**Kick-off memo: buildable quadcopter kit**

Our customer, a consumer brand that sells technology kits to schools, wants a quadcopter that pupils of fourteen and over build themselves and fly indoors from a phone over Wi-Fi. Its teachers want the working parts in plain sight, and a craft that pupils can repair and extend. We make it under contract, 20,000 kits a year.

What it must do:
- Weigh no more than 100 g ready to fly, and carry 5 g of pupils' own additions.
- Hover for 6 minutes (0.1 h) on one rechargeable 3.7 V cell, drawing about 18 W.
- Stand fully built in the schools' storage trays: 300 x 300 mm, 50 mm deep.
- Survive a knock on the frame beneath a rotor of 10 N sideways or 5 N upward.
- Offer places along the frame for pupils' own parts, and a connection for extra sensors.
- Go together, and come apart for repair, with one small cross-head screwdriver.
- Let the cell be changed without tools, even after it has swollen by a tenth of its thickness.
- Charge from the schools' USB micro-B leads at 5 V.
- Have a switch on the craft that stops all four rotors.

It flies in dry classrooms and halls, so it needs no protection from water or dust.

Cost: no more than 24 dollars at our gate, packed, with tooling spread over three years.

We are a plastics moulder with a line for circuit boards. Our presses take no moulded part longer than 150 mm and run one material at a time. Kits leave as loose parts, and there is no budget for trimming or drilling plastic by hand.

## Design

**1. Lift sets the budget.** I aim for 74 g, but the parts add up to about 82 g: beams 20, hub and posts 10, holders 2, motors 20, propellers 3, board 10, cell and pad 17. That weighs 0.80 N, so each rotor hovers at 0.20 N. With the 5 g payload it is 0.21 N. The other load case is the knock at an arm's tip.

**2. Four separate arms on a hub.** A one-piece cross would be simplest, but with motors 181 mm apart it is about 190 mm square, over the press limit of 150 mm, and one broken arm would scrap it. Instead, four identical perforated beams plug into a hub 68 mm square. One beam mould serves all four arms, which helps the cost.

Each beam has eleven holes at 10 mm pitch. Hub and motor use three, so eight stay free for pupils' parts. Longer beams raise the knock's lever, and fifteen holes would need a 313 mm tray. With eleven, the craft measures 256 mm square over 75 mm propellers.

**3. Direct drive with brushed motors.** Brushless motors need a three-phase controller each, 24 power switches against four. Gearing allows a steeper propeller, but adds gears, a shaft and bearings to every arm. The cost aim speaks against both. I buy 8 x 20 mm coreless motors and press the propellers on their 1 mm shafts.

- Need: I estimate 1.35 mN m at 12,600 rpm in the hover. With payload in the middle, 1.35 x 87/82 = 1.43 mN m, against 1.5 rated.
- Current: 1.35 / 0.77 mN m per ampere = 1.8 A. Heat: 1.8² x 0.6 ohm = 1.9 W a winding.
- Full throttle on a full cell: about 17,200 rpm, 0.37 N and 2.5 mN m, which is the motor's peak.
- The motor's two bronze bushes guide the shaft, and a thrust washer takes the lift.

So little torque is spare that the blades are shallow: 10 degrees at the tip. Two propellers of each hand, on the diagonals, cancel the torques. Pips on the clockwise ones match dimples under their arms. Bare blades at such speeds can cut fingers and hurt eyes, so each rotor needs a guard on its beam before release. The tray leaves 22 mm a side for it, but the rated torque only 82 x 1.5 / 1.35 - 87 = 4 g for all four, so heavier guards need stronger motors too.

**4. Beams that hold without screws of their own.** The beam is 9.9 mm wide and 9.8 mm high, with 7.8 mm holes, which leaves walls of about 1 mm. A 5 N upward knock bends it by 5 x 90 = 450 N mm at the second hole. Two walls give 2 x 1.0 x 9.8² / 6 = 32 mm³, hence 14 MPa in ABS that yields at 42.

Every hole has a bead, a 6.5 mm ledge at mid-height. The hub's barbed prongs snap over it in the second hole. Tilting about the beam's inner end, the knock pulls there with 5 x 105 / 15 = 35 N, and the prongs let go at about 30. So the board post also presses on the bead of the first hole. One screw then clamps board, post and beam. If the post carried everything, it would see 5 x 105 / 5 = 105 N.

**5. Necks that take the sideways knock.** Borne by the two holes alone, 10 N at the tip becomes 10 x 100 / 10 = 100 N on the spigot. Cheeks beside the beam share this and lead it through 31 degree gussets into the bay's walls and the 2 mm floor, which carries it from arm to arm.

**6. A motor holder of another material.** A socket moulded into the beam would save four parts, but the winding reaches an estimated 90 °C, too near the softening of ABS. We mould one material at a time, so the holder is a separate nylon part. Its split peg snaps into the last hole. Four ribs, 7.75 mm across, grip the 8 mm can.

**7. Cell below, board on top.** A cell on top would cover the radio and the sensor socket. Below, it lies on the hub's floor, which is also the landing face. Legs of 10 mm would bring the 42 mm height to 52, over the tray's depth, so there are none.

The cell slides in over a 1.1 mm sill and drops against a tail tab. The way between sill and battery socket is 10.4 mm high, and an 8.8 mm cell swollen by a tenth is 9.7. A foam pad under the board, squeezed from 8.5 to 6.5 mm, holds it down.

**8. Wiring and switching.** Motor leads of 0.8 mm arc freely to keyed sockets at the board's edges, well below the blades. Four motors at full throttle draw 13.2 A, and a 600 mAh cell rated 25C gives 15 A. The slide switch carries no motor current: it shuts down the logic's regulator, and pull-downs hold the four motor switches off.

**Making, at 20,000 kits a year**
- Hub, ABS: moulded with a straight pull. Windows through the floor form the undersides of the barbs, so no slides are needed.
- Beam, ABS: two like mould halves, whose core pins meet at the beads. It is the same either way up.
- Board post, ABS: straight pull, one stepped core pin.
- Motor holder, PA6: split mould with a core from each end.
- Propellers, PP: two moulds with twisted partings.
- Flight board, FR4, 1.2 mm: etched, placed and reflowed.
- Cell pad: die-cut from adhesive foam.
- Bought: motors with plugs, in two wiring hands; cell with protection strip; Wi-Fi module; connectors; switch; four 2.6 x 16 tapping screws.

**Assembly**
1. We solder and test the board and stick on the pad. Pupils do the rest.
2. Press the beams onto the hub until the prongs snap.
3. Thread each motor's leads through its holder, press in the motor and snap the holder into the beam, leads inward.
4. Stand the posts in the first holes, lay on the board and drive four screws.
5. Plug in the motors. Slide in the cell and plug it in.
6. Check the directions of rotation, unplug the cell, then press on the matching propellers.

For service, a thumb lifts the cell over the sill through a hole in the floor. Propellers must be pried off against the motor's face, with the cell unplugged, because a straight pull can draw the motor out of its holder.

**Check against the brief**
- Mass, 100 g: met at about 82 g, though 8 g over my own aim. Guards of 4 g make it 86 g.
- Payload, 5 g: to be tested. Thrust at 3.7 V is an estimated 4 x 0.32 N, 1.5 times the loaded weight. Hot windings cut that further, so it flies gently. At an arm's outer end the payload asks about 1.6 mN m of that motor, over the 1.5 rated, so with these motors it belongs near the middle. The guards bring these figures to 1.4 times and 1.7 mN m, and even in the middle 1.35 x 91/82 = 1.5 mN m leaves nothing in hand. To carry it anywhere on the frame, the craft needs motors rated above 1.7 mN m.
- Hover, 6 minutes at 18 W: to be tested. The motors take 4 x 1.8 A x 2.1 V = 15 W, and logic and losses come on top. 2.22 Wh / 18 W = 7.4 minutes. The guards add about 1 W, which leaves 7.0 minutes. Six minutes then take 1.9 of the 2.22 Wh, and at about 5 A the cell gives less than its nominal charge, so its discharge has to be measured at that current.
- Tray: met, 256 x 256 x 42 mm without guards, which may add 22 mm a side and 8 mm in height.
- Knocks: to be tested. I estimate just under 40 MPa at the hub's necks, close to yield, so their 1.15 mm gussets must be thickened unless a finer stress calculation finds more in hand. A 5 N downward knock, which the brief doesn't ask for, may overstress the corners of boss ribs and spigot, which would then need rounding. A sideways knock higher up, on a motor, may tip its holder out of the beam with the propeller still turning, so the guard must take that knock, which a plain ring of 1 g can't.
- Rotor guards, which the brief doesn't name but pupils' fingers and eyes need: missed. The model has bare blades. A plain 80 mm ring of 1 g in ABS is 1.95 mm square, and 10 N across it bends it by 10 x 40 / 3.14 = 127 N mm, hence about 100 MPa against a yield of 42. Just to stay at yield it needs 127 / 42 = 3.0 mm³, which is 2.6 mm square and 1.8 g, or 7 g for four. The mass, thrust and hover given here for guards of 4 g are too hopeful for such rings. The guard's shape, its hold on the beam and motors that can lift it have to be worked out together before release.
- Additions: places met, with eight free holes a beam, less any that the guard takes, but the outer ones can't take the full 5 g until the motors are stronger. Sensor connection to be tested: the four-pole socket is in place, its circuit only described.
- Phone over Wi-Fi: to be tested. The radio module is in place, but its software and the phone's still have to be worked out.
- Working parts in plain sight: met, with no cover over board, motors or propellers.
- One screwdriver: to be tested. It drives all four screws and the rest goes together by hand, but prying off a propeller with it is unproven. The gap under the propeller's hub is 0.5 mm, narrower than a cross-head's tip, so unless the tip can lift the blades' roots without harm, that hub needs a notch.
- Swollen cell: to be tested. It passes with 0.7 mm to spare at nominal sizes. Board posts 0.5 mm shorter would leave 0.2 mm, which the tolerances of hub, posts and socket can use up.
- USB micro-B charging: to be tested. The socket is in place, but the charger's circuit is only described, not laid out.
- Stop switch: to be tested, since its circuit too is only described. All three circuits, with the sensor socket's, must be laid out first.
- Cost: not costed, so the limit of 24 dollars isn't shown to hold. Bought parts, moulding, board, packing and three years' share of tooling have to be added up before release. Direct drive, brushed motors, one beam mould and assembly by pupils serve it.
- No drilling, parts under 150 mm: met. The longest moulded part is 110 mm.
- No trimming: to be tested, since every gate must break off clean.

design.py (build123d, millimetres) builds the pieces and their assembly, and ends with product, the parts list, where each made piece names the folder of its shop programs. Its other words: bodies: what moves as one, the first standing still; joins: how the copies of a body hold; joints: a tree, each at 0 in the pose drawn; stops: copies that meet at the end of a range; cables: drawn only; order: each copy with the way it comes from, and how far; show: about six seconds of the product at work; yearly: how many are made in a year; spec: the ratings, loads, sizes and flows of such a product; drives: what moves each axis; tools: tool points with their payload; balances: it walks, flies, swims or balances; tolerances: datums, sizes and fits that matter, by piece. Part 1 of 2:

FILE: design.py
"""Construction-kit quadcopter: four perforated beams on a moulded hub, four coreless motors, an open flight board and one cell."""
from math import cos, radians, sin, sqrt, tan

from build123d import *


UP = (Align.CENTER, Align.CENTER, Align.MIN)
DOWN = (Align.CENTER, Align.CENTER, Align.MAX)
DRAFT = 0.6
SHUT_OFF = 3  # draft where steel shuts on steel

# Beam
PITCH = 10
HOLES = 11
BEAM_W = 9.9
BEAM_H = 9.8
HOLE_D = 7.8
HOLE_CHAMFER = 0.3
BEAD_D = 6.5  # ledge in the middle of each hole, for a post's foot or a peg's barbs
BEAD_T = 1.2
TOOTH_W = 1  # four teeth on the bead key a peg by its slits
TOOTH_TIP_D = 5.6
TOOTH_ANGLE = 45
CORING_W = 3
CORING_Y = (1.7, 3.9)  # apex and base of the triangular corings
CORING_R = 0.3
BEAM_L = PITCH * (HOLES - 1)

# Hub: its y axis points to the nose, and the arms lie on its diagonals
HEADING = 45
POST_SQUARE = 40
FLOOR = 2  # one plate, which carries a knock from arm to arm
FLOOR_R = 1.2
FLOOR_L = 35
WALL = 1.8
BAY_W = 21.6
COVE = 1.6  # at 45 degrees under the cell's round edges, it braces walls and necks on the floor
RECESS_R = 4
BLEND_R = 4
ROOT_PLAY = 0.1
GUSSET_T = 1.15
GUSSET_ANGLE = 31
GUSSET_X = (-4, 4.6)  # head and foot of the slope, from the post
GUSSET_BULGE = 0.6
NECK_CORING = (7.4, 2)  # behind the post, and across; from below
CHEEK_X = 7.2
CHEEK_D = 7.6
CHEEK_BORE = 5.5
CHEEK_H = FLOOR + 7.8
CHEEK_CHAMFER = 0.8
SEAT_D = 9  # floor under the beam's second hole
SPIGOT_D = HOLE_D + 0.05  # spigot and boss ribs are a push fit in the beam's holes
SPIGOT_H = FLOOR + 3.9
SPIGOT_LEAD = 0.4
SPIGOT_WEB = 2.2  # joins its two lobes, between the prongs
PRONG_W = 3  # at the root: two barbed prongs snap over the bead of the second hole, and their flanks lean by SHUT_OFF
PRONG_H = FLOOR + 7.3
PRONG_T = 1
PRONG_GAP = 1  # to the lobes
PRONG_BARB = 0.4  # reach past the bead
PRONG_RAMP = 30  # of the barb's underside from square: about 30 N pull the beam off
PRONG_PRELOAD = 0.04
BOSS_D = 5.2
BOSS_H = FLOOR + 7
BOSS_RIB = 1.2
PILOT_D = 2.1
PILOT_LEAD = 0.3
TAB_W = 5
TAB_H = FLOOR + 4.8
TAB_T = 1.8
TAB_LEAN = 3
TAB_ROOT_R = 0.6
TAB_Y = 21.2  # inner face of the tail tab
SILL_W = 14  # the cell slides in from the nose over this sill, and drops behind it
SILL_H = 1.1  # a cell that has swollen by a tenth still passes between it and the battery socket
SILL_T = 1.8
SILL_PLAY = 0.3
THUMB_HOLE = (6, 13)  # place and diameter: a thumb lifts the cell over the sill
PIP = (1.4, 0.3)  # under the clockwise propellers' blades, and as a dimple under their arms
ARM_R = POST_SQUARE / sqrt(2)
MOTOR_R = ARM_R + BEAM_L
BEAM_MID = FLOOR + BEAM_H / 2
BEAM_TOP = FLOOR + BEAM_H
BEAD_TOP = BEAM_MID + BEAD_T / 2
ROOT_R = BEAM_W / 2 + ROOT_PLAY
CHEEK_Y = (ROOT_R + GUSSET_T - CHEEK_D / 2) / cos(radians(GUSSET_ANGLE)) + CHEEK_X * tan(radians(GUSSET_ANGLE))

# Board post: the screw draws it onto the hub's boss, and its foot holds down the bead of the beam's first hole
POST_D = 6
POST_H = FLOOR + 15.3  # its top, above the hub's underside: a swollen cell passes under the battery socket with 0.7 to spare
POST_CHAMFER = 0.3
POST_FOOT_D = 7.7
POST_FOOT_H = 2.1
POST_PLAY = 0.3  # round the boss, on the diameter
POST_NIP = 0.04  # the foot meets the bead this much before the post lands
POST_Z = BEAD_TOP - POST_NIP

# Coreless motor 8 x 20, from its front face
MOTOR_D = 8
MOTOR_L = 20
SHAFT_D = 1
SHAFT_OUT = 5.5
FRONT_T = 0.8
CAN_BORE = 7.3
TUBE_D = 2.4
TUBE_L = 15.5
BUSH_D = 1.8
BUSH_L = 1.8
BUSH_PLAY = 0.04
MAGNET_D = 5.6
MAGNET_L = 13
CUP_D = 6.9
CUP_BORE = 5.9
CUP_L = 14
THRUST_T = 0.45
FLANGE_Z = -17  # underside of the commutator's flange
FLANGE_T = 1
BARREL_D = 1.8
BARREL_L = 1.8
CAP_T = 0.9
BRUSH_T = 0.2
BRUSH_POST = 1.6
LEAD_D = 0.8  # 26 AWG, thin wall
LEAD_BEND = 2.5
LEAD_START = 2  # where the leads leave the end cap, from the axis
LEAD_CLIMB = 30  # their slope up through the window

# Motor holder, from the beam's top
HOLDER_D = 10.4
HOLDER_H = 11.5
RING_BORE = 8.5
LEG_BORE = 8.15  # guides the motor's foot
RIB_GRIP = 0.25  # on the diameter: two pairs of ribs press on the can and spring the ring oval
RIB_R = 0.65
RIB_ANGLES = (26, 64, 206, 244)  # above two opposite windows
RIB_LEAD = 10  # degrees of their lead-in
WINDOW_H = 5.5
WINDOW_R = 0.5
LEG_W = 2.2
BASE_D = 9
MOTOR_SEAT = 2.3
HOLDER_TURN = 90 + TOOTH_ANGLE  # brings the leads' window round toward the hub
PEG_PLAY = 0.06  # in the hole's mouth and in the bead
BARB = 0.5  # reach past the bead, with a 45 degree ramp so that a firm pull frees it
BARB_PRELOAD = 0.2  # the fingers stay sprung by this, against 0.15 of scatter, and draw the holder down on the beam
PEG_BORE = 4.9
PEG_L = 8
PEG_SLIT = 2  # stays wider than the bead's teeth while the fingers are sprung in
PEG_COLLAR = 0.9
MOTOR_Z = BEAM_TOP + MOTOR_SEAT + MOTOR_L

# Propeller, from the underside of its hub
PROP_GAP = 0.5
SPINNER_D = 6.6
SPINNER_H = 7.5
SPINNER_R = 2.6
PROP_BORE = 0.95  # off a ground pin; presses on the 1 mm shaft, whose end sets the gap
PROP_BORE_BAND = 0.03  # either way
PROP_GROOVE = (2.8, 4.8, 2)  # inner and outer diameter and depth of the coring
BLADE_Z = 2.9
BLADE_ROOT_ANGLE = 30
BLADE_TIP_ANGLE = 10
BLADE_EDGE = 0.8
BLADE_NOSE = 0.22  # breaks the two acute edges
BLADE = ((1.6, 5.2, 0.5), (5, 6.3, 0.4), (9.5, 7.8, 0.35), (14, 9.2, 0.3), (19, 9.9, 0.27), (24, 9.3, 0.24), (29, 8.1, 0.2),
         (33, 6.8, 0.16), (35.4, 5.8, 0.14), (36.6, 4.6, 0.11), (37.2, 3.2, 0.08), (37.5, 1.8, 0.05))  # radius, chord, crown
PIP_R = 7
PROP_R = BLADE[-1][0]
PROP_Z = MOTOR_Z + PROP_GAP

# Flight board, in the hub's axes
BOARD_W = 39
BOARD_T = 1.2
EAR_D = 6
EAR_BLEND = 1.5
SCREW_D = 2.6
SCREW_L = 16
SCREW_HEAD = (4.9, 2.15)
SCREW_HOLE = 2.8
BOARD_TOP = POST_H + BOARD_T
RADIO_AT = (0, 15)
RADIO = (16, 24, 0.8)  # ESP-12F
SHIELD = (12, 15, 2.3)
SHIELD_Y = -3.4
RADIO_PAD_PITCH = 2
RADIO_PADS = (8, 6)  # along each side, and across the end
RADIO_PAD_D = 0.9
RADIO_PAD = (1.5, 1.2, 0.1)  # its land on top: length, width, thickness
RADIO_PAD_Y = -3.5  # middle of each side's row
ANTENNA = (7, 1.3, 4.6, 0.45)  # bars, their pitch, length and width
SOCKET_PITCH = 1.25  # PicoBlade
SOCKET = (4.6, 4.3, 3.4)
SOCKET_PIN_X = 15
SOCKET_PIN_HOLE = 0.5
SOCKET_BACK = -0.3  # back of the housing, from its pins
SOCKET_NOTCH = (1.2, 2)  # in its roof, at the mouth
PLUG = (3.8, 3.2, 2.4)
PLUG_OUT = 0.5
PLUG_GRIP = 0.04  # interference of a plug's flanks in its socket
SOCKETS = ((1, -10.8), (1, 14.5), (-1, 14.5), (-1, -14.5))  # side and place of each motor's socket
PORT_AT = (0, -3.3)
PORT = (6.8, 3.7, 4.6)  # PicoBlade, four poles, upright
PORT_EARS = (10.2, 4.3, 2)
SERIAL_AT = (13.8, -2.5)
SERIAL_PITCH = 2.54
SERIAL_PIN = (0.64, 5)
SERIAL_HOLE = 1
USB_Y = -20.2  # mouth
USB_MOUTH = (6.9, 1.85)  # USB micro-B
USB_SHEET = 0.3
USB_L = 5
POWER_AT = (2, BOARD_W / 2)  # mouth of the battery socket, under the nose edge
POWER_SOCKET = (8.4, 6, 3.8)  # plus, thermistor and minus
POWER_PLUG = (7.2, 4.5, 2.6)  # what goes into it
POWER_GRIP = (11.5, 4)  # length and depth of the plug's grip, which ends clear of the antenna
POWER_PITCH = 2
SWITCH_AT = (17.1, -2.5)  # slide switch under the right edge
SWITCH = (2.6, 6.7, 1.4)
SWITCH_BACK = -1
SLIDER = (2.9, 1.3, 0.8)
SWITCH_TRAVEL = 1.5

# Cell
CELL_W = 21
CELL_T = 8.8
CELL_L = 42.2  # with its protection strip
CELL_R = 2.6
STRIP_L = 2.2
STRIP_Z = (2.4, 8)  # it passes over the sill, which bears on the pouch
CELL_LEAD_D = 1.4  # 22 AWG
SENSE_LEAD_D = 0.8  # from the thermistor on the pouch
CELL_LEAD_X = (-5, 8.5)  # where the leads leave the strip, and how far across their slack lies
CELL_LEAD_BEND = 5
SILL_Y = CELL_L / 2 - STRIP_L + SILL_PLAY
# Foam pad under the board: squeezed by nearly a quarter, it holds the cell down behind the sill with about 4 N, and lets it swell
PAD = (13, 9, 8.5)
PAD_Y = 3.5
PAD_R = 1.5

# Arms, anticlockwise from +x
ROTORS = ("rear right", "front right", "front left", "rear left")
ARM_ANGLES = (0, 90, 180, 270)
BLADE_ANGLES = (47, 68, 50, 45)
SPIN = (-1, 1, -1, 1)
# Each lead pair's free arc: distance from the centre along the arm, sideways, height above the beam's top
WIDE_ARC = ((32, 10.6, 7.5), (43.5, 17.2, 6.7), (58, 21.8, 6.1), (76, 21.6, 5.4), (94, 16.3, 4.6), (109, 8.4, 3.6), (117.5, 2.2, 2.7))
LEAD_ARCS = (((27, 14.3, 7.3), (36, 16.4, 6.3), (50, 15.4, 5.6), (67, 12.6, 4.8), (88, 7.8, 3.8), (108, 2.6, 2.9), (117.5, 0.5, 2.5)),
             WIDE_ARC, WIDE_ARC,
             ((28, 5.8, 7.8), (36, 6.2, 7.4), (54, 7.2, 6.8), (72, 8.3, 6.2), (90, 8, 5.2), (108, 4.2, 3.6), (117.5, 1, 2.7)))
BOW = (1, -1, 1, -1)  # the side to which each pair bows


def lean(height, angle=DRAFT):
    """How far a drafted face leans over that height."""
    return height * tan(radians(angle))


def upright(builder):
    """The faces that run along z."""
    return builder.faces().filter_by(lambda face: abs(face.normal_at().Z) < 0.01)


def turned(points):
    """A solid of revolution about z from (radius, z) corners."""
    with BuildPart() as solid:
        with BuildSketch(Plane.XZ):
            Polygon(*points, align=None)
        revolve(axis=Axis.Z)
    return solid.part


def ring(outer, inner, z0, z1):
    with BuildPart() as solid:
        with BuildSketch(Plane.XY.offset(z0)):
            Circle(outer / 2)
            Circle(inner / 2, mode=Mode.SUBTRACT)
        extrude(amount=z1 - z0)
    return solid.part


def make_beam():
    half = BEAM_H / 2
    mouth = HOLE_D / 2 + lean(half - HOLE_CHAMFER - BEAD_T / 2)
    counterbore = turned([(0, BEAD_T / 2), (HOLE_D / 2, BEAD_T / 2), (mouth, half - HOLE_CHAMFER), (mouth + lean(HOLE_CHAMFER, 30), half), (0, half)])
    with BuildPart() as bore:
        with BuildSketch():
            Circle(BEAD_D / 2)
            with PolarLocations(TOOTH_TIP_D / 2, 4, start_angle=TOOTH_ANGLE):
                Rectangle(TOOTH_W, TOOTH_W, align=(Align.MIN, Align.CENTER), mode=Mode.SUBTRACT)
        extrude(amount=BEAD_T / 2)
        add(counterbore)
    with BuildPart() as coring:
        with BuildSketch() as corner:
            Polygon((0, CORING_Y[0]), (CORING_W / 2, CORING_Y[1]), (-CORING_W / 2, CORING_Y[1]), align=None)
            fillet(corner.vertices(), CORING_R)
        extrude(amount=half)
        draft(upright(coring), Plane.XY.offset(half), -DRAFT)
        mirror(about=Plane.XZ)
    with BuildPart() as beam:
        with BuildSketch():
            SlotCenterToCenter(BEAM_L, BEAM_W)
        extrude(amount=half, taper=DRAFT)
        with GridLocations(PITCH, 0, HOLES, 1):
            add(bore.part, mode=Mode.SUBTRACT)
        with GridLocations(PITCH, 0, HOLES - 1, 1):
            add(coring.part, mode=Mode.SUBTRACT)
        mirror(about=Plane.XY)
    return beam.part


def arm_places():
    """The four posts, each with x along its beam."""
    return PolarLocations(ARM_R, 4, start_angle=HEADING)


def arm_plan(root_r, end):
    """The V round a beam's root, from root_r behind the post's axis to x = end."""
    apex = -root_r / sin(radians(GUSSET_ANGLE))
    wide = (end - apex) * tan(radians(GUSSET_ANGLE))
    with BuildSketch() as plan:
        Polygon((apex, 0), (end, -wide), (end, wide), align=None)
        fillet(plan.vertices().sort_by(Axis.X)[0], root_r)
        fillet(plan.vertices().group_by(Axis.X)[-1], CHEEK_D / 2)
    return plan.sketch


def hub_plan(floor):
    """The floor's outline, or that of the bay's right wall: each side wall spreads into the V of two arms."""
    apex = (ARM_R - (ROOT_R + GUSSET_T) / sin(radians(GUSSET_ANGLE))) / sqrt(2)
    flare, outside = tan(radians(HEADING - GUSSET_ANGLE)), BAY_W / 2 + WALL
    far = (ARM_R + CHEEK_X + CHEEK_D / 2) * sqrt(2) - 2 * apex
    corner = (apex + far * flare / (1 + flare), apex + far / (1 + flare))
    start = (apex + (FLOOR_L / 2 - apex) * flare, FLOOR_L / 2) if floor else (BAY_W / 2, apex + (BAY_W / 2 - apex) / flare)
    front = [(outside, apex + (outside - apex) * flare), corner[::-1], corner, start]
    right = front + [(x, -y) for x, y in reversed(front)]
    at = lambda spot: plan.vertices().filter_by(lambda v: (Vector(abs(v.X), abs(v.Y)) - Vector(spot)).length < 0.01)
    with BuildSketch() as plan:
        Polygon(*(right[4:] + right[:4] + [(-x, -y) for x, y in right[4:] + right[:4]] if floor else right), align=None)
        fillet(at(corner) + at(corner[::-1]), CHEEK_D / 2)
        fillet(at(front[0]), RECESS_R)
        fillet(at(start), BLEND_R)
    return plan.sketch


def prong_profile():
    """The prongs' outer face from the floor up, as (radius, z): stem, ramp, crest and lead-in."""
    stem, crest, ramp = BEAD_D / 2 - 0.05, BEAD_D / 2 + PRONG_BARB, tan(radians(PRONG_RAMP))
    catch = BEAD_TOP - PRONG_PRELOAD - 0.05 * ramp
    land = catch + (crest - stem) * ramp
    return [(stem - lean(catch - FLOOR), FLOOR), (stem, catch), (crest, land), (crest - 0.01, land + 0.3), (stem - 0.1, PRONG_H)]


def barb_windows():
    """The room under one arm's two barbs, flush with the prongs' flanks and open through the floor."""
    foot, catch, crest = prong_profile()[:3]
    stem = turned([(0, 0), (foot[0] - lean(FLOOR), 0), catch, crest, (0, crest[1])])
    with BuildPart() as windows:
        with BuildSketch(Plane.XY.offset(crest[1])):
            Rectangle(PRONG_W - 2 * lean(crest[1] - FLOOR, SHUT_OFF), 2 * (catch[0] + PRONG_GAP))
        extrude(amount=-crest[1])
        draft(upright(windows), Plane.XY.offset(crest[1]), SHUT_OFF)
        add(stem, mode=Mode.SUBTRACT)
    return windows.part


def pilot_hole():
    """Through boss and floor."""
    radius = PILOT_D / 2
    return turned([(0, 0), (radius - lean(BOSS_H), 0), (radius, BOSS_H - PILOT_LEAD), (radius + PILOT_LEAD, BOSS_H), (0, BOSS_H)])


def neck_coring():
    """Lightens the solid neck behind a beam's root."""
    radius, depth = NECK_CORING[1] / 2, BEAM_TOP - WALL
    return turned([(0, 0), (radius, 0), (radius - lean(depth), depth), (0, depth)])


def hand_dimple():
    """Marks the arms that take the propellers with pips."""
    return turned([(0, 0), (PIP[0] / 2, 0), (PIP[0] / 2 - PIP[1], PIP[1]), (0, PIP[1])])


def arm_fittings():
    """The cheeks of one arm, the ribbed screw boss in the beam's first hole, and the spigot and prongs in its second."""
    outer, inner = SPIGOT_D / 2, BEAD_D / 2 - PRONG_T
    plug = turned([(0, FLOOR), (outer + lean(SPIGOT_H - FLOOR), FLOOR), (outer, SPIGOT_H - SPIGOT_LEAD), (outer - SPIGOT_LEAD, SPIGOT_H), (0, SPIGOT_H)])
    shank = turned([(0, FLOOR), (BOSS_D / 2 + lean(BOSS_H - FLOOR), FLOOR), (BOSS_D / 2, BOSS_H), (0, BOSS_H)])
    sleeve = turned([(inner - 0.1 - lean(PRONG_H - FLOOR), FLOOR), *prong_profile(), (inner - 0.1, PRONG_H)])
    with BuildPart() as boss:
        with BuildSketch(Plane.XY.offset(FLOOR)):
            with PolarLocations(0, 3, start_angle=30):
                Rectangle(PITCH, BOSS_RIB)
        extrude(amount=SPIGOT_H - FLOOR)
        draft(upright(boss), Plane.XY.offset(SPIGOT_H), DRAFT)
        add(plug, mode=Mode.INTERSECT)
        add(shank)
    with BuildPart() as spigot:
        with BuildSketch(Plane.XY.offset(FLOOR)):
            Rectangle(PITCH, SPIGOT_WEB)
            with PolarLocations(PRONG_W / 2 + PRONG_GAP, 2):
                Rectangle(PITCH / 2, PITCH, align=(Align.MIN, Align.CENTER))
        extrude(amount=SPIGOT_H - FLOOR)
        draft(upright(spigot), Plane.XY.offset(FLOOR), DRAFT)
        add(plug, mode=Mode.INTERSECT)
    with BuildPart() as prongs:
        with BuildSketch(Plane.XY.offset(FLOOR)):
            Rectangle(PRONG_W, PITCH)
        extrude(amount=PRONG_H - FLOOR, taper=SHUT_OFF)
        add(sleeve, mode=Mode.INTERSECT)
    slope = lean(CHEEK_H - FLOOR)
    tube = turned([(CHEEK_BORE / 2 - slope, FLOOR), (CHEEK_D / 2, FLOOR), (CHEEK_D / 2 - slope, CHEEK_H), (CHEEK_BORE / 2, CHEEK_H)])
    with BuildPart() as arm:
        with Locations((CHEEK_X, CHEEK_Y), (CHEEK_X, -CHEEK_Y)):
            add(tube)
        with BuildSketch(Plane.YZ):  # the beam's way between the cheeks, with its lead-in
            side = [(ROOT_R, FLOOR), (ROOT_R + slope, CHEEK_H - CHEEK_CHAMFER), (ROOT_R + slope + CHEEK_CHAMFER, CHEEK_H)]
            Polygon(*side, *[(-y, z) for y, z in reversed(side)], align=None)
        extrude(amount=2 * PITCH, mode=Mode.SUBTRACT)
        add(boss.part)
        with Locations((PITCH, 0)):
            add([spigot.part, prongs.part])
    return arm.part


def make_hub():
    floor, walls, pocket = hub_plan(True), hub_plan(False), arm_plan(ROOT_R, 1.5 * PITCH)
    fittings, windows, pilot, coring, dimple = arm_fittings(), barb_windows(), pilot_hole(), neck_coring(), hand_dimple()
    floor_top = Plane.XY.offset(FLOOR)
    with BuildPart() as room:  # what the beam's root and the gussets' slope take from the walls
        with BuildSketch(floor_top):
            add(pocket)
        extrude(amount=BEAM_H)
        draft(upright(room), floor_top, -DRAFT)
        with BuildSketch(Plane.XZ):
            with BuildLine():
                SagittaArc((GUSSET_X[0], BEAM_TOP), (GUSSET_X[1], FLOOR), GUSSET_BULGE)
                Polyline((GUSSET_X[1], FLOOR), (1.5 * PITCH, FLOOR), (1.5 * PITCH, BEAM_TOP), (GUSSET_X[0], BEAM_TOP))
            make_face()
        extrude(amount=CHEEK_Y + CHEEK_D / 2 + 0.5, both=True)
    with BuildPart() as cove:
        with BuildSketch(floor_top):
            add(floor)
            offset(amount=-0.1)
        extrude(amount=BEAM_H)
        draft(upright(cove), floor_top, 2 * DRAFT)
        with BuildSketch(Plane.XZ):
            foot, reach = BAY_W / 2 - COVE, (POST_SQUARE - BAY_W) / 2 - ROOT_R + COVE - 0.5
            Polygon((foot, FLOOR), (foot + reach, FLOOR), (foot + reach, FLOOR + reach), align=None)
        extrude(amount=POST_SQUARE / 2 + BLEND_R, both=True, mode=Mode.INTERSECT)
    with BuildPart() as side:
        with BuildSketch(floor_top):
            add(walls)
        extrude(amount=BEAM_H)
        draft(upright(side), floor_top, DRAFT)
        add(cove.part)
        with arm_places():
            add(room.part, mode=Mode.SUBTRACT)
    with BuildPart() as tab:
        with BuildSketch(floor_top):
            with Locations((0, -TAB_Y - TAB_T / 2)):
                Rectangle(TAB_W, TAB_T)
        extrude(amount=TAB_H - FLOOR)
        draft(upright(tab).sort_by(Axis.Y)[:-1], floor_top, TAB_LEAN)
        draft(tab.faces().sort_by(Axis.Y)[-1], floor_top, DRAFT)
        with BuildSketch(Plane.YZ):  # root radius
            with Locations((TAB_ROOT_R - TAB_Y, FLOOR)):
                Rectangle(2 * TAB_ROOT_R, TAB_ROOT_R, align=(Align.MAX, Align.MIN))
            with Locations((TAB_ROOT_R - TAB_Y, FLOOR + TAB_ROOT_R)):
                Circle(TAB_ROOT_R, mode=Mode.SUBTRACT)
        extrude(amount=TAB_W / 2 - 0.1, both=True)
        with BuildSketch(Plane.YZ):  # its short tongue
            end = -TAB_Y - TAB_T
            Polygon((0, 0), (0, FLOOR), (end, FLOOR), (end, FLOOR / 2), (end + TAB_T, 0), align=None)
        extrude(amount=TAB_W / 2, both=True)
    with BuildPart() as sill:  # square toward the cell, with a lead-in outside
        with BuildSketch(Plane.YZ):
            end, top = SILL_Y + SILL_T, FLOOR + SILL_H
            Polygon((0, 0), (end, 0), (end, FLOOR), (end - SILL_T / 2, top), (SILL_Y, top), (SILL_Y, FLOOR), (0, FLOOR), align=None)
        extrude(amount=SILL_W / 2, both=True)
    with BuildPart() as hub:
        with BuildSketch():
            add(floor)
        extrude(amount=FLOOR)
        fillet(hub.faces().sort_by(Axis.Z)[0].edges(), FLOOR_R)
        with PolarLocations(ARM_R + PITCH, 4, start_angle=HEADING):
            Cone(SEAT_D / 2 - FLOOR_R, SEAT_D / 2, FLOOR, align=UP)
        add([tab.part, sill.part])
        with Locations((0, THUMB_HOLE[0])):
            Cone(THUMB_HOLE[1] / 2 + FLOOR / 2, THUMB_HOLE[1] / 2, FLOOR, align=UP, mode=Mode.SUBTRACT)
        with PolarLocations(0, 2):
            add(side.part)
        with arm_places():
            add(fittings)
            add(pilot, mode=Mode.SUBTRACT)
            with Locations((PITCH, 0)):
                add(windows, mode=Mode.SUBTRACT)
            with Locations((-NECK_CORING[0], 0)):
                add(coring, mode=Mode.SUBTRACT)
        with PolarLocations(ARM_R + PITCH / 2, 2, start_angle=-HEADING):
            add(dimple, mode=Mode.SUBTRACT)
    return hub.part


def post_core():
    """The post's socket, whose floor lands on the boss, and its bore."""
    socket, depth, length = (BOSS_D + POST_PLAY) / 2, BOSS_H - POST_Z, POST_H - POST_Z
    return turned([(0, 0), (socket + lean(depth), 0), (socket, depth), (SCREW_HOLE / 2 + lean(length - depth), depth), (SCREW_HOLE / 2, length), (0, length)])


def make_board_post():
    length, shoulder = POST_H - POST_Z, POST_FOOT_H + (POST_FOOT_D - POST_D) / 2
    blank = turned([(0, 0), (POST_FOOT_D / 2, 0), (POST_FOOT_D / 2 - lean(POST_FOOT_H), POST_FOOT_H), (POST_D / 2 + lean(length - shoulder), shoulder),
                    (POST_D / 2, length - POST_CHAMFER), (POST_D / 2 - POST_CHAMFER, length), (0, length)])
    core = post_core()
    with BuildPart() as post:
        add(blank)
        add(core, mode=Mode.SUBTRACT)
    return post.part


def peg_core():
    """The peg's bore and its four slits."""
    depth = PEG_L
    bore = turned([(0, MOTOR_SEAT), (0, -depth), (PEG_BORE / 2 + lean(depth + MOTOR_SEAT), -depth), (PEG_BORE / 2, MOTOR_SEAT)])
    with BuildPart() as core:
        with BuildSketch(Plane.XY.offset(-depth)):
            wide = PEG_SLIT + 2 * lean(depth, 1)
            Rectangle(wide, HOLDER_D + 2 * lean(depth, 1))
            Rectangle(HOLDER_D + 2 * lean(depth, 1), wide)
        extrude(amount=depth - PEG_COLLAR, taper=1)
        add(bore)
    return core.part


def holder_bore():
    """The room for the motor, round the four ribs and their lead-in."""
    grip, mouth = (MOTOR_D - RIB_GRIP) / 2, RING_BORE / 2 + lean(HOLDER_H - WINDOW_H)
    room = turned([(0, MOTOR_SEAT), (LEG_BORE / 2 - lean(WINDOW_H - MOTOR_SEAT), MOTOR_SEAT), (LEG_BORE / 2, WINDOW_H), (RING_BORE / 2, WINDOW_H), (mouth, HOLDER_H), (0, HOLDER_H)])
    start = HOLDER_H - (mouth + 0.05 - grip) / tan(radians(RIB_LEAD))
    lead_in = turned([(0, start), (grip - 0.02, start), (mouth + 0.03, HOLDER_H), (0, HOLDER_H)])
    with BuildPart() as bore:
        add(room)
        with BuildSketch():
            with Locations(*[Rot(0, 0, angle) * Pos(grip, 0) for angle in RIB_ANGLES]):
                SlotOverall(4 * RIB_R, 2 * RIB_R, align=(Align.MIN, Align.CENTER))
        extrude(amount=HOLDER_H, mode=Mode.SUBTRACT)
        add(lead_in)
    return bore.part


def make_motor_holder():
    bead_top = -(BEAM_H - BEAD_T) / 2
    collar, neck, barb = (HOLE_D - PEG_PLAY) / 2 + lean(-bead_top - PEG_COLLAR), (BEAD_D - PEG_PLAY) / 2, BEAD_D / 2 + BARB
    catch = bead_top - BEAD_T + PEG_PLAY / 2 + BARB_PRELOAD
    crest, land = catch - (barb - neck), -2 * PEG_COLLAR
    blank = turned([(0, -PEG_L), (neck - 0.05, -PEG_L), (barb, crest - 0.3), (barb, crest), (neck, catch), (neck, land), (collar, -PEG_COLLAR),
                    (collar, 0), (HOLDER_D / 2, 0), (HOLDER_D / 2, HOLDER_H), (0, HOLDER_H)])
    core, bore = peg_core(), holder_bore()
    corner = (Align.MIN, Align.MIN, Align.MIN)
    with BuildPart() as window:
        with Locations((LEG_W / 2, LEG_W / 2, 0)):
            Box(HOLDER_D, HOLDER_D, WINDOW_H, align=corner)
        fillet(window.edges().group_by(Axis.Z)[-1], WINDOW_R)
    with BuildPart() as windows:
        with PolarLocations(0, 4):
            add(window.part)
        Cylinder(BASE_D / 2, MOTOR_SEAT, align=UP, mode=Mode.SUBTRACT)
        with Locations((LEG_W / 2, LEG_W / 2, 0)):  # the leads' window runs down to the beam
            Box(HOLDER_D, HOLDER_D, MOTOR_SEAT, align=corner)
    with BuildPart() as holder:
        add(blank)
        add([core, bore, windows.part], mode=Mode.SUBTRACT)
    return holder.part


def blade_slope(radius):
    """Rise of the blade's underside toward the leading edge."""
    root, tip = tan(radians(BLADE_ROOT_ANGLE)), tan(radians(BLADE_TIP_ANGLE))
    return root + (tip - root) * radius / PROP_R


def make_propeller_ccw():
    slope, low = lean(BLADE_Z), lean(SPINNER_H - BLADE_Z)
    inner, outer, depth = PROP_GROOVE
    groove = turned([(inner / 2 - 0.05, 0), (outer / 2 + 0.05, 0), (outer / 2, depth), (inner / 2, depth)])
    bore_depth = SHAFT_OUT - PROP_GAP
    bore = turned([(0, 0), (PROP_BORE / 2 + 0.3, 0), (PROP_BORE / 2, 0.3), (PROP_BORE / 2, bore_depth), (0, bore_depth)])
    with BuildPart() as blade:
        for radius, chord, crown in BLADE:
            rise = blade_slope(radius)
            y = chord / 2 / sqrt(1 + rise ** 2)
            at = lambda across, up: (across, BLADE_Z + rise * across + up - BLADE_EDGE / 2)
            with BuildSketch(Plane.YZ.offset(radius)):
                with BuildLine():
                    Polyline(at(-y, BLADE_EDGE), at(-y, BLADE_NOSE), at(BLADE_NOSE - y, 0), at(y, 0), at(y, BLADE_EDGE - BLADE_NOSE), at(y - BLADE_NOSE, BLADE_EDGE))
                    Bezier(at(y - BLADE_NOSE, BLADE_EDGE), at(0.5 * y, BLADE_EDGE + 1.8 * crown), at(-0.3 * y, BLADE_EDGE + 0.8 * crown), at(-y, BLADE_EDGE))
                make_face()
        loft()
    with BuildPart() as propeller:
        with BuildSketch(Plane.XZ) as spinner:
            Polygon((0, 0), (SPINNER_D / 2 - slope, 0), (SPINNER_D / 2, BLADE_Z), (SPINNER_D / 2 - low, SPINNER_H), (0, SPINNER_H), align=None)
            fillet(spinner.vertices().group_by(Axis.Y)[-1].sort_by(Axis.X)[-1], SPINNER_R)
        revolve(axis=Axis.Z)
        with PolarLocations(0, 2):
            add(blade.part)
        add([groove, bore], mode=Mode.SUBTRACT)
    return propeller.part


def make_propeller_cw():
    other_hand = make_propeller_ccw()
    with BuildPart() as propeller:
        mirror(other_hand, about=Plane.XZ)
        with Locations((0, 0, BLADE_Z)):
            with PolarLocations(PIP_R, 2):
                Sphere(PIP[0] / 2)
    return propeller.part


def board_plan():
    with BuildSketch() as plan:
        Rectangle(BOARD_W, BOARD_W)
        with PolarLocations(ARM_R - EAR_D / 2, 4, start_angle=HEADING):
            SlotCenterToCenter(EAR_D, EAR_D)
        fillet([v for v in plan.vertices() if abs(max(abs(v.X), abs(v.Y)) - BOARD_W / 2) < 0.01], EAR_BLEND)
    return plan.sketch


def make_flight_board():
    plan = board_plan()
    with BuildPart() as board:
        extrude(plan, amount=BOARD_T, dir=(0, 0, 1))
        with Locations((0, 0, BOARD_T)):
            with GridLocations(POST_SQUARE, POST_SQUARE, 2, 2):
                Hole(SCREW_HOLE / 2)
            with Locations(*[(side * SOCKET_PIN_X, y) for side, y in SOCKETS]):
                with GridLocations(0, SOCKET_PITCH, 1, 2):
                    Hole(SOCKET_PIN_HOLE / 2)
            with Locations(SERIAL_AT):
                with GridLocations(0, SERIAL_PITCH, 1, 3):
                    Hole(SERIAL_HOLE / 2)
    return board.part


def make_board_screw():
    head_d, head_h = SCREW_HEAD
    with BuildPart() as screw:
        Cylinder(head_d / 2, head_h, align=UP)
        fillet(screw.edges().group_by(Axis.Z)[-1], 1.3)
        add(turned([(0, 0), (0, -SCREW_L), (0.25, -SCREW_L), (SCREW_D / 2, 2.1 - SCREW_L), (SCREW_D / 2, 0)]))
        with BuildSketch(Plane.XY.offset(head_h)):  # cross recess
            Rectangle(2.4, 0.6)
            Rectangle(0.6, 2.4)
        extrude(amount=-1.2, mode=Mode.SUBTRACT)
    return screw.part


# The bought motor
def make_motor_can():
    return ring(MOTOR_D, CAN_BORE, -MOTOR_L, -FRONT_T)


def make_motor_front_plate():
    """With the tube that carries bushes and magnet."""
    return turned([(BUSH_D / 2, 0), (BUSH_D / 2, -TUBE_L), (TUBE_D / 2, -TUBE_L), (TUBE_D / 2, -2 * FRONT_T), (CAN_BORE / 2, -2 * FRONT_T),
                   (CAN_BORE / 2, -FRONT_T), (MOTOR_D / 2, -FRONT_T), (MOTOR_D / 2, -0.2), (MOTOR_D / 2 - 0.2, 0)])


def make_motor_magnet():
    return ring(MAGNET_D, TUBE_D, -TUBE_L, MAGNET_L - TUBE_L)


def make_motor_bush():
    return ring(BUSH_D, SHAFT_D + BUSH_PLAY, -BUSH_L, 0)


def make_motor_end_cap():
    with BuildPart() as cap:
        with Locations((0, 0, -MOTOR_L)):
            Cylinder(CAN_BORE / 2, CAP_T, align=UP)
            with PolarLocations(0, 2):  # a post behind each brush
                with Locations((BARREL_D / 2 + BRUSH_T, BRUSH_POST, 0)):
                    Box(0.8, 0.9, CAP_T + BARREL_L - 0.2, align=(Align.MIN, Align.CENTER, Align.MIN))
    return cap.part


def make_motor_brush():
    with BuildPart() as brush:
        with Locations((BARREL_D / 2, -0.6, FLANGE_Z - BARREL_L / 2)):
            Box(BRUSH_T, BRUSH_POST + 1, 0.8, align=(Align.MIN, Align.MIN, Align.CENTER))
    return brush.part


def make_motor_shaft():
    with BuildPart() as shaft:
        with Locations((0, 0, SHAFT_OUT)):
            Cylinder(SHAFT_D / 2, SHAFT_OUT - FLANGE_Z + BARREL_L, align=DOWN)
        chamfer(shaft.edges().group_by(Axis.Z)[-1], 0.1)
    return shaft.part


def make_motor_winding():
    return ring(CUP_D, CUP_BORE, FLANGE_Z, FLANGE_Z + CUP_L)


def make_motor_commutator():
    return turned([(SHAFT_D / 2, FLANGE_Z - BARREL_L), (BARREL_D / 2, FLANGE_Z - BARREL_L), (BARREL_D / 2, FLANGE_Z), (CUP_BORE / 2, FLANGE_Z),
                   (CUP_BORE / 2, FLANGE_Z + FLANGE_T), (SHAFT_D / 2, FLANGE_Z + FLANGE_T)])


def make_motor_thrust_washer():
    return ring(BUSH_D, SHAFT_D, FLANGE_Z + FLANGE_T, FLANGE_Z + FLANGE_T + THRUST_T)


# Bought parts of the board
def make_motor_socket():
    """Side entry along +x, with its two legs at x = 0."""
    length, width, height = SOCKET
    with BuildPart() as socket:
        with Locations((SOCKET_BACK, 0, 0)):
            Box(length, width, height, align=(Align.MIN, Align.CENTER, Align.MIN))
        chamfer(socket.edges().filter_by(Axis.X).group_by(Axis.Z)[-1], 0.2)
        with Locations((SOCKET_BACK + length, 0, height)):
            Box(*SOCKET_NOTCH, height / 2, align=(Align.MAX, Align.CENTER, Align.MAX), mode=Mode.SUBTRACT)
        with Locations((SOCKET_BACK + length + PLUG_OUT, 0, height / 2)):
            Box(PLUG[0], PLUG[1] - PLUG_GRIP, PLUG[2], align=(Align.MAX, Align.CENTER, Align.CENTER), mode=Mode.SUBTRACT)
            with Locations((0, 0, -PLUG[2] / 2)):  # keyway
                Box(PLUG[0], 0.8, 0.5, align=(Align.MAX, Align.CENTER, Align.CENTER), mode=Mode.SUBTRACT)
        with GridLocations(0, SOCKET_PITCH, 1, 2):
            Cylinder(SOCKET_PIN_HOLE / 2 - 0.05, BOARD_T + 0.8, align=DOWN)
    return socket.part


def make_motor_plug():
    """From its back, where the leads enter."""
    with BuildPart() as plug:
        Box(*PLUG, align=(Align.MAX, Align.CENTER, Align.CENTER))
        chamfer(plug.faces().sort_by(Axis.X)[0].edges(), 0.3)
        with Locations((0, 0, -PLUG[2] / 2)):  # key
            Box(PLUG[0] - 0.5, 0.7, 0.4, align=(Align.MAX, Align.CENTER, Align.CENTER))
        with BuildSketch(Plane.YZ):
            with GridLocations(SOCKET_PITCH, 0, 2, 1):
                Rectangle(LEAD_D + 0.1, LEAD_D + 0.4)
        extrude(amount=-1, mode=Mode.SUBTRACT)
    return plug.part


def make_expansion_socket():
    width, depth, height = PORT
    with BuildPart() as socket:
        Box(*PORT_EARS, align=UP)
        chamfer(socket.edges().filter_by(Axis.Y).group_by(Axis.Z)[-1], 0.6)
        Box(*PORT, align=UP)
        with BuildSketch(Plane.XY.offset(height)):
            Rectangle(width - 1.2, depth - 1.4)
            with GridLocations(SOCKET_PITCH, 0, 4, 1):
                Rectangle(0.3, 0.3, mode=Mode.SUBTRACT)
        extrude(amount=-3, mode=Mode.SUBTRACT)
        with Locations((0, 0, height)):
            Box(width - 1.2, depth - 1.4, 0.9, align=DOWN, mode=Mode.SUBTRACT)
    return socket.part


def make_serial_pin():
    side, height = SERIAL_PIN
    with BuildPart() as pin:
        with Locations((0, 0, height)):
            Box(side, side, height, align=DOWN)
        chamfer(pin.edges().group_by(Axis.Z)[-1], 0.15)
        Cylinder(0.8, 0.5, align=UP)
        Cylinder(SERIAL_HOLE / 2 - 0.05, BOARD_T + 0.8, align=DOWN)
    return pin.part


def usb_section(grow):
    """The micro-B mouth, hanging from z = 0."""
    width, height = USB_MOUTH
    x, top, low = width / 2 + grow, grow - USB_SHEET, -USB_SHEET - height - grow
    with BuildSketch(Plane.XZ) as section:
        Polygon((x, top), (-x, top), (-x, low + 0.9), (0.8 - x, low), (x - 0.8, low), (x, low + 0.9), align=None)
        fillet(section.vertices(), 0.3 + grow)
    return section.sketch


def make_usb_socket():
    """The mouth at y = 0 faces -y."""
    shell, mouth, flare = usb_section(USB_SHEET), usb_section(0), usb_section(USB_SHEET + 0.25)
    with BuildPart() as socket:
        extrude(shell, amount=USB_L, dir=(0, 1, 0))
        extrude(flare, amount=0.4, dir=(0, 1, 0))
        extrude(mouth, amount=USB_L - 1.2, dir=(0, 1, 0), mode=Mode.SUBTRACT)
        with Locations((0, 0.9, -USB_SHEET - 0.6)):  # tongue
            Box(5, USB_L - 1.5, 0.6, align=(Align.CENTER, Align.MIN, Align.CENTER))
    return socket.part


def make_battery_socket():
    """The mouth at y = 0 faces +y."""
    with BuildPart() as socket:
        Box(*POWER_SOCKET, align=(Align.CENTER, Align.MAX, Align.MAX))
        add(Pos(0, 0, -POWER_SOCKET[2] / 2) * make_battery_plug(POWER_PLUG[0] - PLUG_GRIP), mode=Mode.SUBTRACT)
    return socket.part


def make_battery_plug(width=POWER_PLUG[0]):
    """From the socket's mouth; two bevelled edges key it."""
    with BuildPart() as plug:
        Box(width, *POWER_PLUG[1:], align=(Align.CENTER, Align.MAX, Align.CENTER))
        chamfer(plug.edges().filter_by(Axis.Y).group_by(Axis.Z)[0], 0.7)
        chamfer(plug.faces().sort_by(Axis.Y)[0].edges(), 0.3)
        with Locations((0, 0, POWER_PLUG[2] / 2)):
            Box(width, *POWER_GRIP, align=(Align.CENTER, Align.MIN, Align.MAX))
        chamfer(plug.faces().sort_by(Axis.Y)[-1].edges().sort_by(Axis.Z)[-1], 0.8)
        with Locations((0, POWER_GRIP[0] - 2.5, 0)):  # finger grooves
            with GridLocations(width, 1.5, 2, 3):
                Cylinder(0.4, 2 * POWER_GRIP[1], mode=Mode.SUBTRACT)
    return plug.part


def make_power_switch():
    """Hangs from z = 0, with its slot toward +x."""
    with BuildPart() as switch:
        with Locations((SWITCH_BACK, 0, 0)):
            Box(*SWITCH, align=(Align.MIN, Align.CENTER, Align.MAX))
        with Locations((0, 0, -SWITCH[2] / 2)):
            Box(SLIDER[0], SLIDER[1] + SWITCH_TRAVEL, SLIDER[2] + 0.05, align=(Align.MIN, Align.CENTER, Align.CENTER), mode=Mode.SUBTRACT)
    return switch.part


def make_power_switch_slider():
    with BuildPart() as slider:
        with Locations((0.05, SWITCH_TRAVEL / 2, -SWITCH[2] / 2)):
            Box(*SLIDER, align=(Align.MIN, Align.CENTER, Align.CENTER))
        chamfer(slider.edges().filter_by(Axis.Z).group_by(Axis.X)[-1], 0.2)
    return slider.part


def make_radio_board():
    width, length, thick = RADIO
    with BuildPart() as board:
        with BuildSketch():
            Rectangle(width, length)
            with Locations(*RADIO_PAD_PLACES):  # castellations
                Circle(RADIO_PAD_D / 2, mode=Mode.SUBTRACT)
        extrude(amount=thick)
    return board.part


def make_radio_pad():
    """A plated half hole in the module's edge, with its land; +x points inward."""
    length, width, thick = RADIO_PAD
    with BuildPart() as pad:
        with Locations((0, 0, RADIO[2])):
            Box(length, width, thick, align=(Align.MIN, Align.CENTER, Align.MIN))
        Cylinder(RADIO_PAD_D / 2, RADIO[2], align=UP)
        Cylinder(RADIO_PAD_D / 2 - thick, RADIO[2] + thick, align=UP, mode=Mode.SUBTRACT)
        split(bisect_by=Plane.YZ)
    return pad.part


def make_radio_shield():
    width, length, height = SHIELD
    with BuildPart() as shield:
        with BuildSketch(Plane.XY.offset(RADIO[2])):
            with Locations((0, SHIELD_Y)):
                RectangleRounded(width, length, 0.6)
        extrude(amount=height)
        fillet(shield.edges().group_by(Axis.Z)[-1], 0.4)
        with Locations((0, SHIELD_Y, RADIO[2])):
            Box(width - 0.6, length - 0.6, height - 0.3, align=UP, mode=Mode.SUBTRACT)
    return shield.part


def make_radio_antenna():
    bars, pitch, length, width = ANTENNA
    top = RADIO[1] / 2 - 0.6 - width / 2
    with BuildPart() as antenna:
        with BuildSketch(Plane.XY.offset(RADIO[2])):
            with Locations((-pitch, top - length / 2)):
                with GridLocations(pitch, 0, bars, 1):
                    Rectangle(width, length + width)
                with Locations(*[((k + 1 - bars / 2) * pitch, (-1) ** k * length / 2) for k in range(bars - 1)]):
                    Rectangle(pitch, width)
            with Locations(((bars - 3) / 2 * pitch, top)):
                Rectangle(3 * pitch, width, align=(Align.MIN, Align.CENTER))
        extrude(amount=0.1)
    return antenna.part


def make_cell():
    with BuildPart() as cell:
        with Locations((0, -STRIP_L / 2, 0)):
            Box(CELL_W, CELL_L - STRIP_L, CELL_T, align=UP)
        fillet(cell.edges().filter_by(Axis.Y) + cell.faces().sort_by(Axis.Y)[0].edges(), CELL_R)
    return cell.part


def make_cell_protection():
    """The taped strip at the cell's nose end."""
    with BuildPart() as strip:
        with Locations((0, (CELL_L - STRIP_L) / 2, STRIP_Z[0])):
            Box(CELL_W - 3, STRIP_L, STRIP_Z[1] - STRIP_Z[0], align=UP)
        fillet(strip.faces().sort_by(Axis.Y)[-1].edges(), 0.6)
    return strip.part


def make_cell_pad():
    """As cut, before the cell squeezes it."""
    with BuildPart() as pad:
        with BuildSketch():
            RectangleRounded(*PAD[:2], PAD_R)
        extrude(amount=PAD[2])
    return pad.part


# Places
HUB = Rot(0, 0, HEADING)
ARMS = [Rot(0, 0, angle) for angle in ARM_ANGLES]
MOTORS = [arm * Pos(MOTOR_R, 0, MOTOR_Z) for arm in ARMS]
PROPELLERS = [Pos((arm * Pos(MOTOR_R, 0, PROP_Z)).position) * Rot(0, 0, angle) for arm, angle in zip(ARMS, BLADE_ANGLES)]
ON_BOARD = HUB * Pos(0, 0, BOARD_TOP)
UNDER_BOARD = HUB * Pos(0, 0, POST_H)
SOCKET_PLACES = [ON_BOARD * Pos(side * SOCKET_PIN_X, y) * Rot(0, 0, 90 - 90 * side) for side, y in SOCKETS]
PLUG_PLACES = [place * Pos(SOCKET_BACK + SOCKET[0] + PLUG_OUT, 0, SOCKET[2] / 2) for place in SOCKET_PLACES]
RADIO_PAD_PLACES = [Pos(-side * RADIO[0] / 2, RADIO_PAD_Y) * Rot(0, 0, 90 - 90 * side) * pad for side in (1, -1) for pad in GridLocations(0, RADIO_PAD_PITCH, 1, RADIO_PADS[0])]
RADIO_PAD_PLACES += [Pos(0, -RADIO[1] / 2) * Rot(0, 0, 90) * pad for pad in GridLocations(0, RADIO_PAD_PITCH, 1, RADIO_PADS[1])]
POWER_PLUG_PLACE = UNDER_BOARD * Pos(*POWER_AT, -POWER_SOCKET[2] / 2)
SWITCH_PLACE = UNDER_BOARD * Pos(*SWITCH_AT)
CELL_PLACE = HUB * Pos(0, 0, FLOOR)


def point(place, x=0, y=0, z=0):
    return [round(v, 3) for v in (place * Pos(x, y, z)).position]


def way(place, x=0, y=0, z=0):
    return [round(v, 3) for v in (Vector(point(place, x, y, z)) - place.position).normalized()]


def motor_lead(k, outer):
    """One lead of motor k from its plug to the end cap; outer is 1 for the one on the outside of the bow, -1 for the other."""
    arm, side = ARMS[k], outer * BOW[k]
    apart, climb = side * (LEAD_D / 2 + 0.03), radians(LEAD_CLIMB)
    bottom = MOTOR_Z - MOTOR_L  # the leads turn under the motor, inside the peg
    centre = MOTOR_R + LEAD_START - LEAD_BEND
    leaves = (centre - LEAD_BEND * sin(climb), bottom - LEAD_BEND * cos(climb))
    out = (leaves[0] - LEAD_BEND, leaves[1] + LEAD_BEND * tan(climb))
    arc = [Vector(x, BOW[k] * y, BEAM_TOP + z) for x, y, z in LEAD_ARCS[k]]
    line = [(arm.inverse() * PLUG_PLACES[k]).position, *arc, Vector(out[0], 0, out[1])]
    stops = [["frame", point(PLUG_PLACES[k], -1, side * SOCKET_PITCH / 2), way(PLUG_PLACES[k], 1)],
             ["frame", point(PLUG_PLACES[k], 0.3, side * SOCKET_PITCH / 2), way(PLUG_PLACES[k], 1)]]
    for before, here, after in zip(line, line[1:], line[2:]):
        along = ((here - before).normalized() + (after - here).normalized()).normalized()
        stops.append(["frame", point(arm, *(here + Vector(-along.Y, along.X) * apart)), way(arm, *along)])
    down = way(arm, cos(climb), 0, -sin(climb))
    return stops + [["frame", point(arm, out[0], apart, out[1]), down], ["frame", point(arm, leaves[0], apart, leaves[1]), down],
                    ["frame", point(arm, centre, apart, bottom - LEAD_BEND), way(arm, 1)], ["frame", point(arm, MOTOR_R + LEAD_START, apart, bottom), [0, 0, 1]]]


def cell_lead(pole):
    """From the protection strip across the nose, and round up into the battery plug: 38 long, which lets the plug come 12 out."""
    (left, right), bend, end = CELL_LEAD_X, CELL_LEAD_BEND, POWER_AT[1] + POWER_GRIP[0]
    start, low = CELL_L / 2, FLOOR + sum(STRIP_Z) / 2
    high = POST_H - POWER_SOCKET[2] / 2 + (POWER_PLUG[2] - POWER_GRIP[1]) / 2
    stacked, abreast = pole * Vector(1, 0, 1) * (CELL_LEAD_D + 0.1), pole * Vector(POWER_PITCH, 0, 0)
    turn, plug = Vector(right, end, low - 2) + stacked, Vector(POWER_AT[0], end, high) + abreast
    line = [(Vector(left, start, low) + stacked, (0, 1, 0)), (Vector(left + bend, start + bend, low - 1) + stacked, (1, 0, -0.12)),
            (Vector(right - bend, end - bend, low - 1.4) + stacked, (1, 0, -0.12)), (turn, (0, 1, 0)),
            ((turn + plug) / 2 + Vector(0, (plug - turn).length / 2), plug - turn), (plug, (0, -1, 0))]
    return [["frame", point(HUB, *spot), way(HUB, *heading)] for spot, heading in line]

if __name__ == "__main__":
    beam, holder, post, screw = make_beam(), make_motor_holder(), make_board_post(), make_board_screw()
    ccw, cw = make_propeller_ccw(), make_propeller_cw()
    can, front, magnet, bush, cap, brush = make_motor_can(), make_motor_front_plate(), make_motor_magnet(), make_motor_bush(), make_motor_end_cap(), make_motor_brush()
    shaft, winding, commutator, washer = make_motor_shaft(), make_motor_winding(), make_motor_commutator(), make_motor_thrust_washer()
    socket, plug, pin = make_motor_socket(), make_motor_plug(), make_serial_pin()
    radio_pad = make_radio_pad()
    assembly = Compound(children=[
        HUB * make_hub(),  # Hub-1
        *[arm * Pos(ARM_R + BEAM_L / 2, 0, BEAM_MID) * beam for arm in ARMS],  # Beam
        *[arm * Pos(MOTOR_R, 0, BEAM_TOP) * Rot(0, 0, HOLDER_TURN) * holder for arm in ARMS],  # Motor holder
        *[place * can for place in MOTORS],  # Motor can
        *[place * front for place in MOTORS],  # Motor front plate
        *[place * magnet for place in MOTORS],  # Motor magnet
        *[place * Pos(0, 0, z) * bush for place in MOTORS for z in (0, BUSH_L - TUBE_L)],  # Motor bush
        *[place * cap for place in MOTORS],  # Motor end cap
        *[place * Rot(0, 0, angle) * brush for place in MOTORS for angle in (0, 180)],  # Motor brush
        *[place * shaft for place in MOTORS],  # Motor shaft
        *[place * winding for place in MOTORS],  # Motor winding
        *[place * commutator for place in MOTORS],  # Motor commutator
        *[place * washer for place in MOTORS],  # Motor thrust washer
        *[place * cw for place in PROPELLERS[0::2]],  # Propeller CW
        *[place * ccw for place in PROPELLERS[1::2]],  # Propeller CCW
        *[arm * Pos(ARM_R, 0, POST_Z) * post for arm in ARMS],  # Board post
        UNDER_BOARD * make_flight_board(),  # Flight board-1
        *[arm * Pos(ARM_R, 0, BOARD_TOP) * screw for arm in ARMS],  # Board screw
        ON_BOARD * Pos(*RADIO_AT) * make_radio_board(),  # Radio module-1
        ON_BOARD * Pos(*RADIO_AT) * make_radio_shield(),  # Radio shield-1
        ON_BOARD * Pos(*RADIO_AT) * make_radio_antenna(),  # Radio antenna-1
        *[ON_BOARD * Pos(*RADIO_AT) * place * radio_pad for place in RADIO_PAD_PLACES],  # Radio pad
        *[place * socket for place in SOCKET_PLACES],  # Motor socket
        *[place * plug for place in PLUG_PLACES],  # Motor plug
        ON_BOARD * Pos(*PORT_AT) * make_expansion_socket(),  # Expansion socket-1
        *[ON_BOARD * Pos(*SERIAL_AT) * Pos(0, k * SERIAL_PITCH) * pin for k in (1, 0, -1)],  # Serial pin
        UNDER_BOARD * Pos(0, USB_Y) * make_usb_socket(),  # USB socket-1
        UNDER_BOARD * Pos(*POWER_AT) * make_battery_socket(),  # Battery socket-1
        SWITCH_PLACE * make_power_switch(),  # Power switch-1
        SWITCH_PLACE * make_power_switch_slider(),  # Power switch slider-1
        POWER_PLUG_PLACE * make_battery_plug(),  # Battery plug-1
        CELL_PLACE * make_cell(),  # Cell-1
        CELL_PLACE * make_cell_protection(),  # Cell protection-1
        UNDER_BOARD * Pos(0, PAD_Y, -PAD[2]) * make_cell_pad(),  # Cell pad-1
    ])

MOTOR = "brushed coreless drone motor 820, 3.7 V, 2 A, 0.6 ohm, 45000 rpm without load, with 120 mm leads"
RADIO_MODULE = "Wi-Fi module ESP-12F, 3.3 V"
CELL = "lithium polymer pouch cell 882140, 3.7 V, 600 mAh, 25C, with protection strip against overcharge, deep discharge and short circuit, and a 10k thermistor taped to the pouch"
POWER_SWITCH = "slide switch PCM12, surface mount, side lever, 6 V 0.3 A"
FOUR = (1, 2, 3, 4)
PROPS = ("Propeller CW-1", "Propeller CCW-1", "Propeller CW-2", "Propeller CCW-2")
TAIL = way(HUB, 0, -1)
copies = lambda name, numbers=FOUR: [f"{name}-{n}" for n in numbers]
rotor = lambda n: [f"Motor {part}-{n}" for part in ("shaft", "winding", "commutator", "thrust washer")]
stator = lambda n: [f"Motor {part}-{n}" for part in ("can", "front plate", "magnet", "end cap")] + [f"Motor {part}-{m}" for part in ("bush", "brush") for m in (2 * n - 1, 2 * n)]
spin = lambda turns, seconds: {"move": {name: 360 * n * hand for name, n, hand in zip(ROTORS, turns, SPIN)}, "seconds": seconds, "steady": True}

product = {
    "name": "Buildable quadcopter kit",
    "yearly": 20000,
    "pieces": {
        "Hub": {"folder": "hub", "material": "ABS", "finish": "#dddbd5 plastic"},
        "Beam": {"folder": "beam", "material": "ABS", "finish": "#ff8208 plastic"},
        "Board post": {"folder": "board_post", "material": "ABS", "finish": "#dddbd5 plastic"},
        "Motor holder": {"folder": "motor_holder", "material": "PA6", "finish": "#444444 plastic"},
        "Propeller CW": {"folder": "propeller_cw", "material": "PP", "finish": "#333333 plastic"},
        "Propeller CCW": {"folder": "propeller_ccw", "material": "PP", "finish": "#333333 plastic"},
        "Flight board": {"folder": "flight_board", "material": "FR4", "finish": "#4a4a4c plastic"},
        "Cell pad": {"folder": "cell_pad", "material": "foam", "finish": "black foam"},
        "Board screw": {"bought": f"TAPPING {SCREW_D}x{SCREW_L}", "finish": "blackened steel"},
        "Motor can": {"bought": MOTOR, "material": "steel, nickel plated", "finish": "nickel", "grams": 1.3},
        "Motor front plate": {"bought": MOTOR, "material": "steel", "finish": "blackened steel", "grams": 0.7},
        "Motor magnet": {"bought": MOTOR, "material": "neodymium", "finish": "steel", "grams": 1.9},
        "Motor bush": {"bought": MOTOR, "material": "sintered bronze", "finish": "bronze", "grams": 0.02},
        "Motor end cap": {"bought": MOTOR, "material": "PBT-GF30", "finish": "white plastic", "grams": 0.05},
        "Motor brush": {"bought": MOTOR, "material": "phosphor bronze", "finish": "brass", "grams": 0.004},
        "Motor shaft": {"bought": MOTOR, "material": "hardened stainless steel", "finish": "steel", "grams": 0.15},
        "Motor winding": {"bought": MOTOR, "material": "copper", "finish": "copper", "grams": 0.75},
        "Motor commutator": {"bought": MOTOR, "material": "copper on a plastic carrier", "finish": "copper", "grams": 0.06},
        "Motor thrust washer": {"bought": MOTOR, "material": "PTFE", "finish": "white plastic", "grams": 0.002},
        "Motor plug": {"bought": "plug 2 pole, 1.25 mm pitch, keyed, 2.5 A steady on 26 AWG, crimped on the motor's leads, two of each hand", "material": "nylon", "finish": "#f1f0e8 plastic", "grams": 0.05},
        "Motor socket": {"bought": "board socket 2 pole, 1.25 mm pitch, side entry, 2.5 A steady", "material": "nylon, tinned brass legs", "finish": "#f1f0e8 plastic", "grams": 0.08},
        "Expansion socket": {"bought": "board socket 4 pole, 1.25 mm pitch, upright", "material": "nylon, tinned brass legs", "finish": "#f1f0e8 plastic", "grams": 0.15},
        "Serial pin": {"bought": "solder pin 0.64 square, gilt", "material": "brass", "finish": "gold", "grams": 0.03},
        "USB socket": {"bought": "USB micro-B board socket, 5 V", "material": "tinned steel", "finish": "nickel", "grams": 0.25},
        "Battery socket": {"bought": "battery board socket 3 pole, 2 mm pitch, 1 mm pins, 15 A", "material": "nylon, gilt brass pins", "finish": "#f1f0e8 plastic", "grams": 0.3},
        "Battery plug": {"bought": "battery plug 3 pole, 2 mm pitch, keyed, 15 A, with finger grip, on the cell's leads", "material": "nylon", "finish": "#f1f0e8 plastic", "grams": 0.6},
        "Power switch": {"bought": POWER_SWITCH, "material": "tinned steel over nylon", "finish": "nickel", "grams": 0.06},
        "Power switch slider": {"bought": POWER_SWITCH, "material": "nylon", "finish": "black plastic", "grams": 0.004},
        "Radio module": {"bought": RADIO_MODULE, "material": "FR4", "finish": "#24518a plastic", "grams": 1},
        "Radio shield": {"bought": RADIO_MODULE, "material": "nickel silver", "finish": "nickel", "grams": 0.5},
        "Radio antenna": {"bought": RADIO_MODULE, "material": "copper", "finish": "gold", "grams": 0.01},
        "Radio pad": {"bought": RADIO_MODULE, "material": "copper", "finish": "gold", "grams": 0.002},
        "Cell": {"bought": CELL, "material": "foil pouch, lithium polymer", "finish": "aluminium", "grams": 15},
        "Cell protection": {"bought": CELL, "material": "circuit board under polyimide tape", "finish": "yellow tape", "grams": 0.7},
    },
    "tolerances": {name: {"features": [{"at": [0, 0, BLADE_Z], "size": [-PROP_BORE_BAND, PROP_BORE_BAND]}]} for name in ("Propeller CW", "Propeller CCW")},
    "bodies": {"frame": ["Hub-1"], **{f"{name} rotor": [*rotor(n), prop] for n, name, prop in zip(FOUR, ROTORS, PROPS)}, "slider": ["Power switch slider-1"]},
    "joins": [
        *[[f"Beam-{n}", "Hub-1", "snap"] for n in FOUR],  # at its second hole; the post holds down the first
        *[[f"Motor holder-{n}", f"Beam-{n}", "snap"] for n in FOUR],  # lets go at 10 to 25 N, against 0.4 N of thrust
        *[[f"Motor can-{n}", f"Motor holder-{n}", "press"] for n in FOUR],
        *[[prop, f"Motor shaft-{n}", "press"] for n, prop in zip(FOUR, PROPS)],
        *[[part, "Flight board-1", "solder"] for part in ("Radio module-1", "Expansion socket-1", "USB socket-1", "Battery socket-1", "Power switch-1", *copies("Motor socket"), *copies("Serial pin", (1, 2, 3)))],
        *[[f"Motor plug-{n}", f"Motor socket-{n}", "press"] for n in FOUR],
        ["Battery plug-1", "Battery socket-1", "press"],
        ["Cell protection-1", "Cell-1", "solder"],  # on the cell's two tabs
        ["Cell pad-1", "Flight board-1", "glue"],  # by its adhesive back; floor, walls, tab, sill and this pad shut the cell in
    ],
    "joints": [
        *[{"name": name, "type": "hinge", "on": "frame", "moves": f"{name} rotor", "at": point(place), "axis": [0, 0, 1]} for name, place in zip(ROTORS, MOTORS)],
        {"name": "switch off", "type": "slide", "on": "frame", "moves": "slider", "at": point(SWITCH_PLACE), "axis": TAIL, "range": [0, SWITCH_TRAVEL]},
    ],
    "stops": [{"joint": "switch off", "at": end, "between": ["Power switch slider-1", "Power switch-1"]} for end in (0, SWITCH_TRAVEL)],
    # Direct drive, 0.77 mN m an ampere, 0.6 ohm. A propeller at 12600 rpm gives 0.2 N for 1.35 mN m: the hover at 82 g, at 1.8 A and 2.1 V, with 2 W of heat
    # in the winding (about 90 C); 1.45 mN m with the payload. Full throttle, through 0.05 ohm of supply and 0.05 in each motor's leads: 3.3 A, 17200 rpm and
    # 0.37 N on a full cell, 1.8 times the weight; 2.9 A and 0.32 N at 3.7 V, 1.55 times the weight, or 1.35 with hot windings
    "drives": [{"joint": name, "by": [f"Motor can-{n}", f"Motor shaft-{n}"], "rated": 0.0015, "peak": 0.0025, "speed": 100000, "brake": False} for n, name in zip(FOUR, ROTORS)],
    "tools": [{"on": "Hub-1", "at": [0, 0, 0], "payload_kg": 0.005}],
    "balances": True,
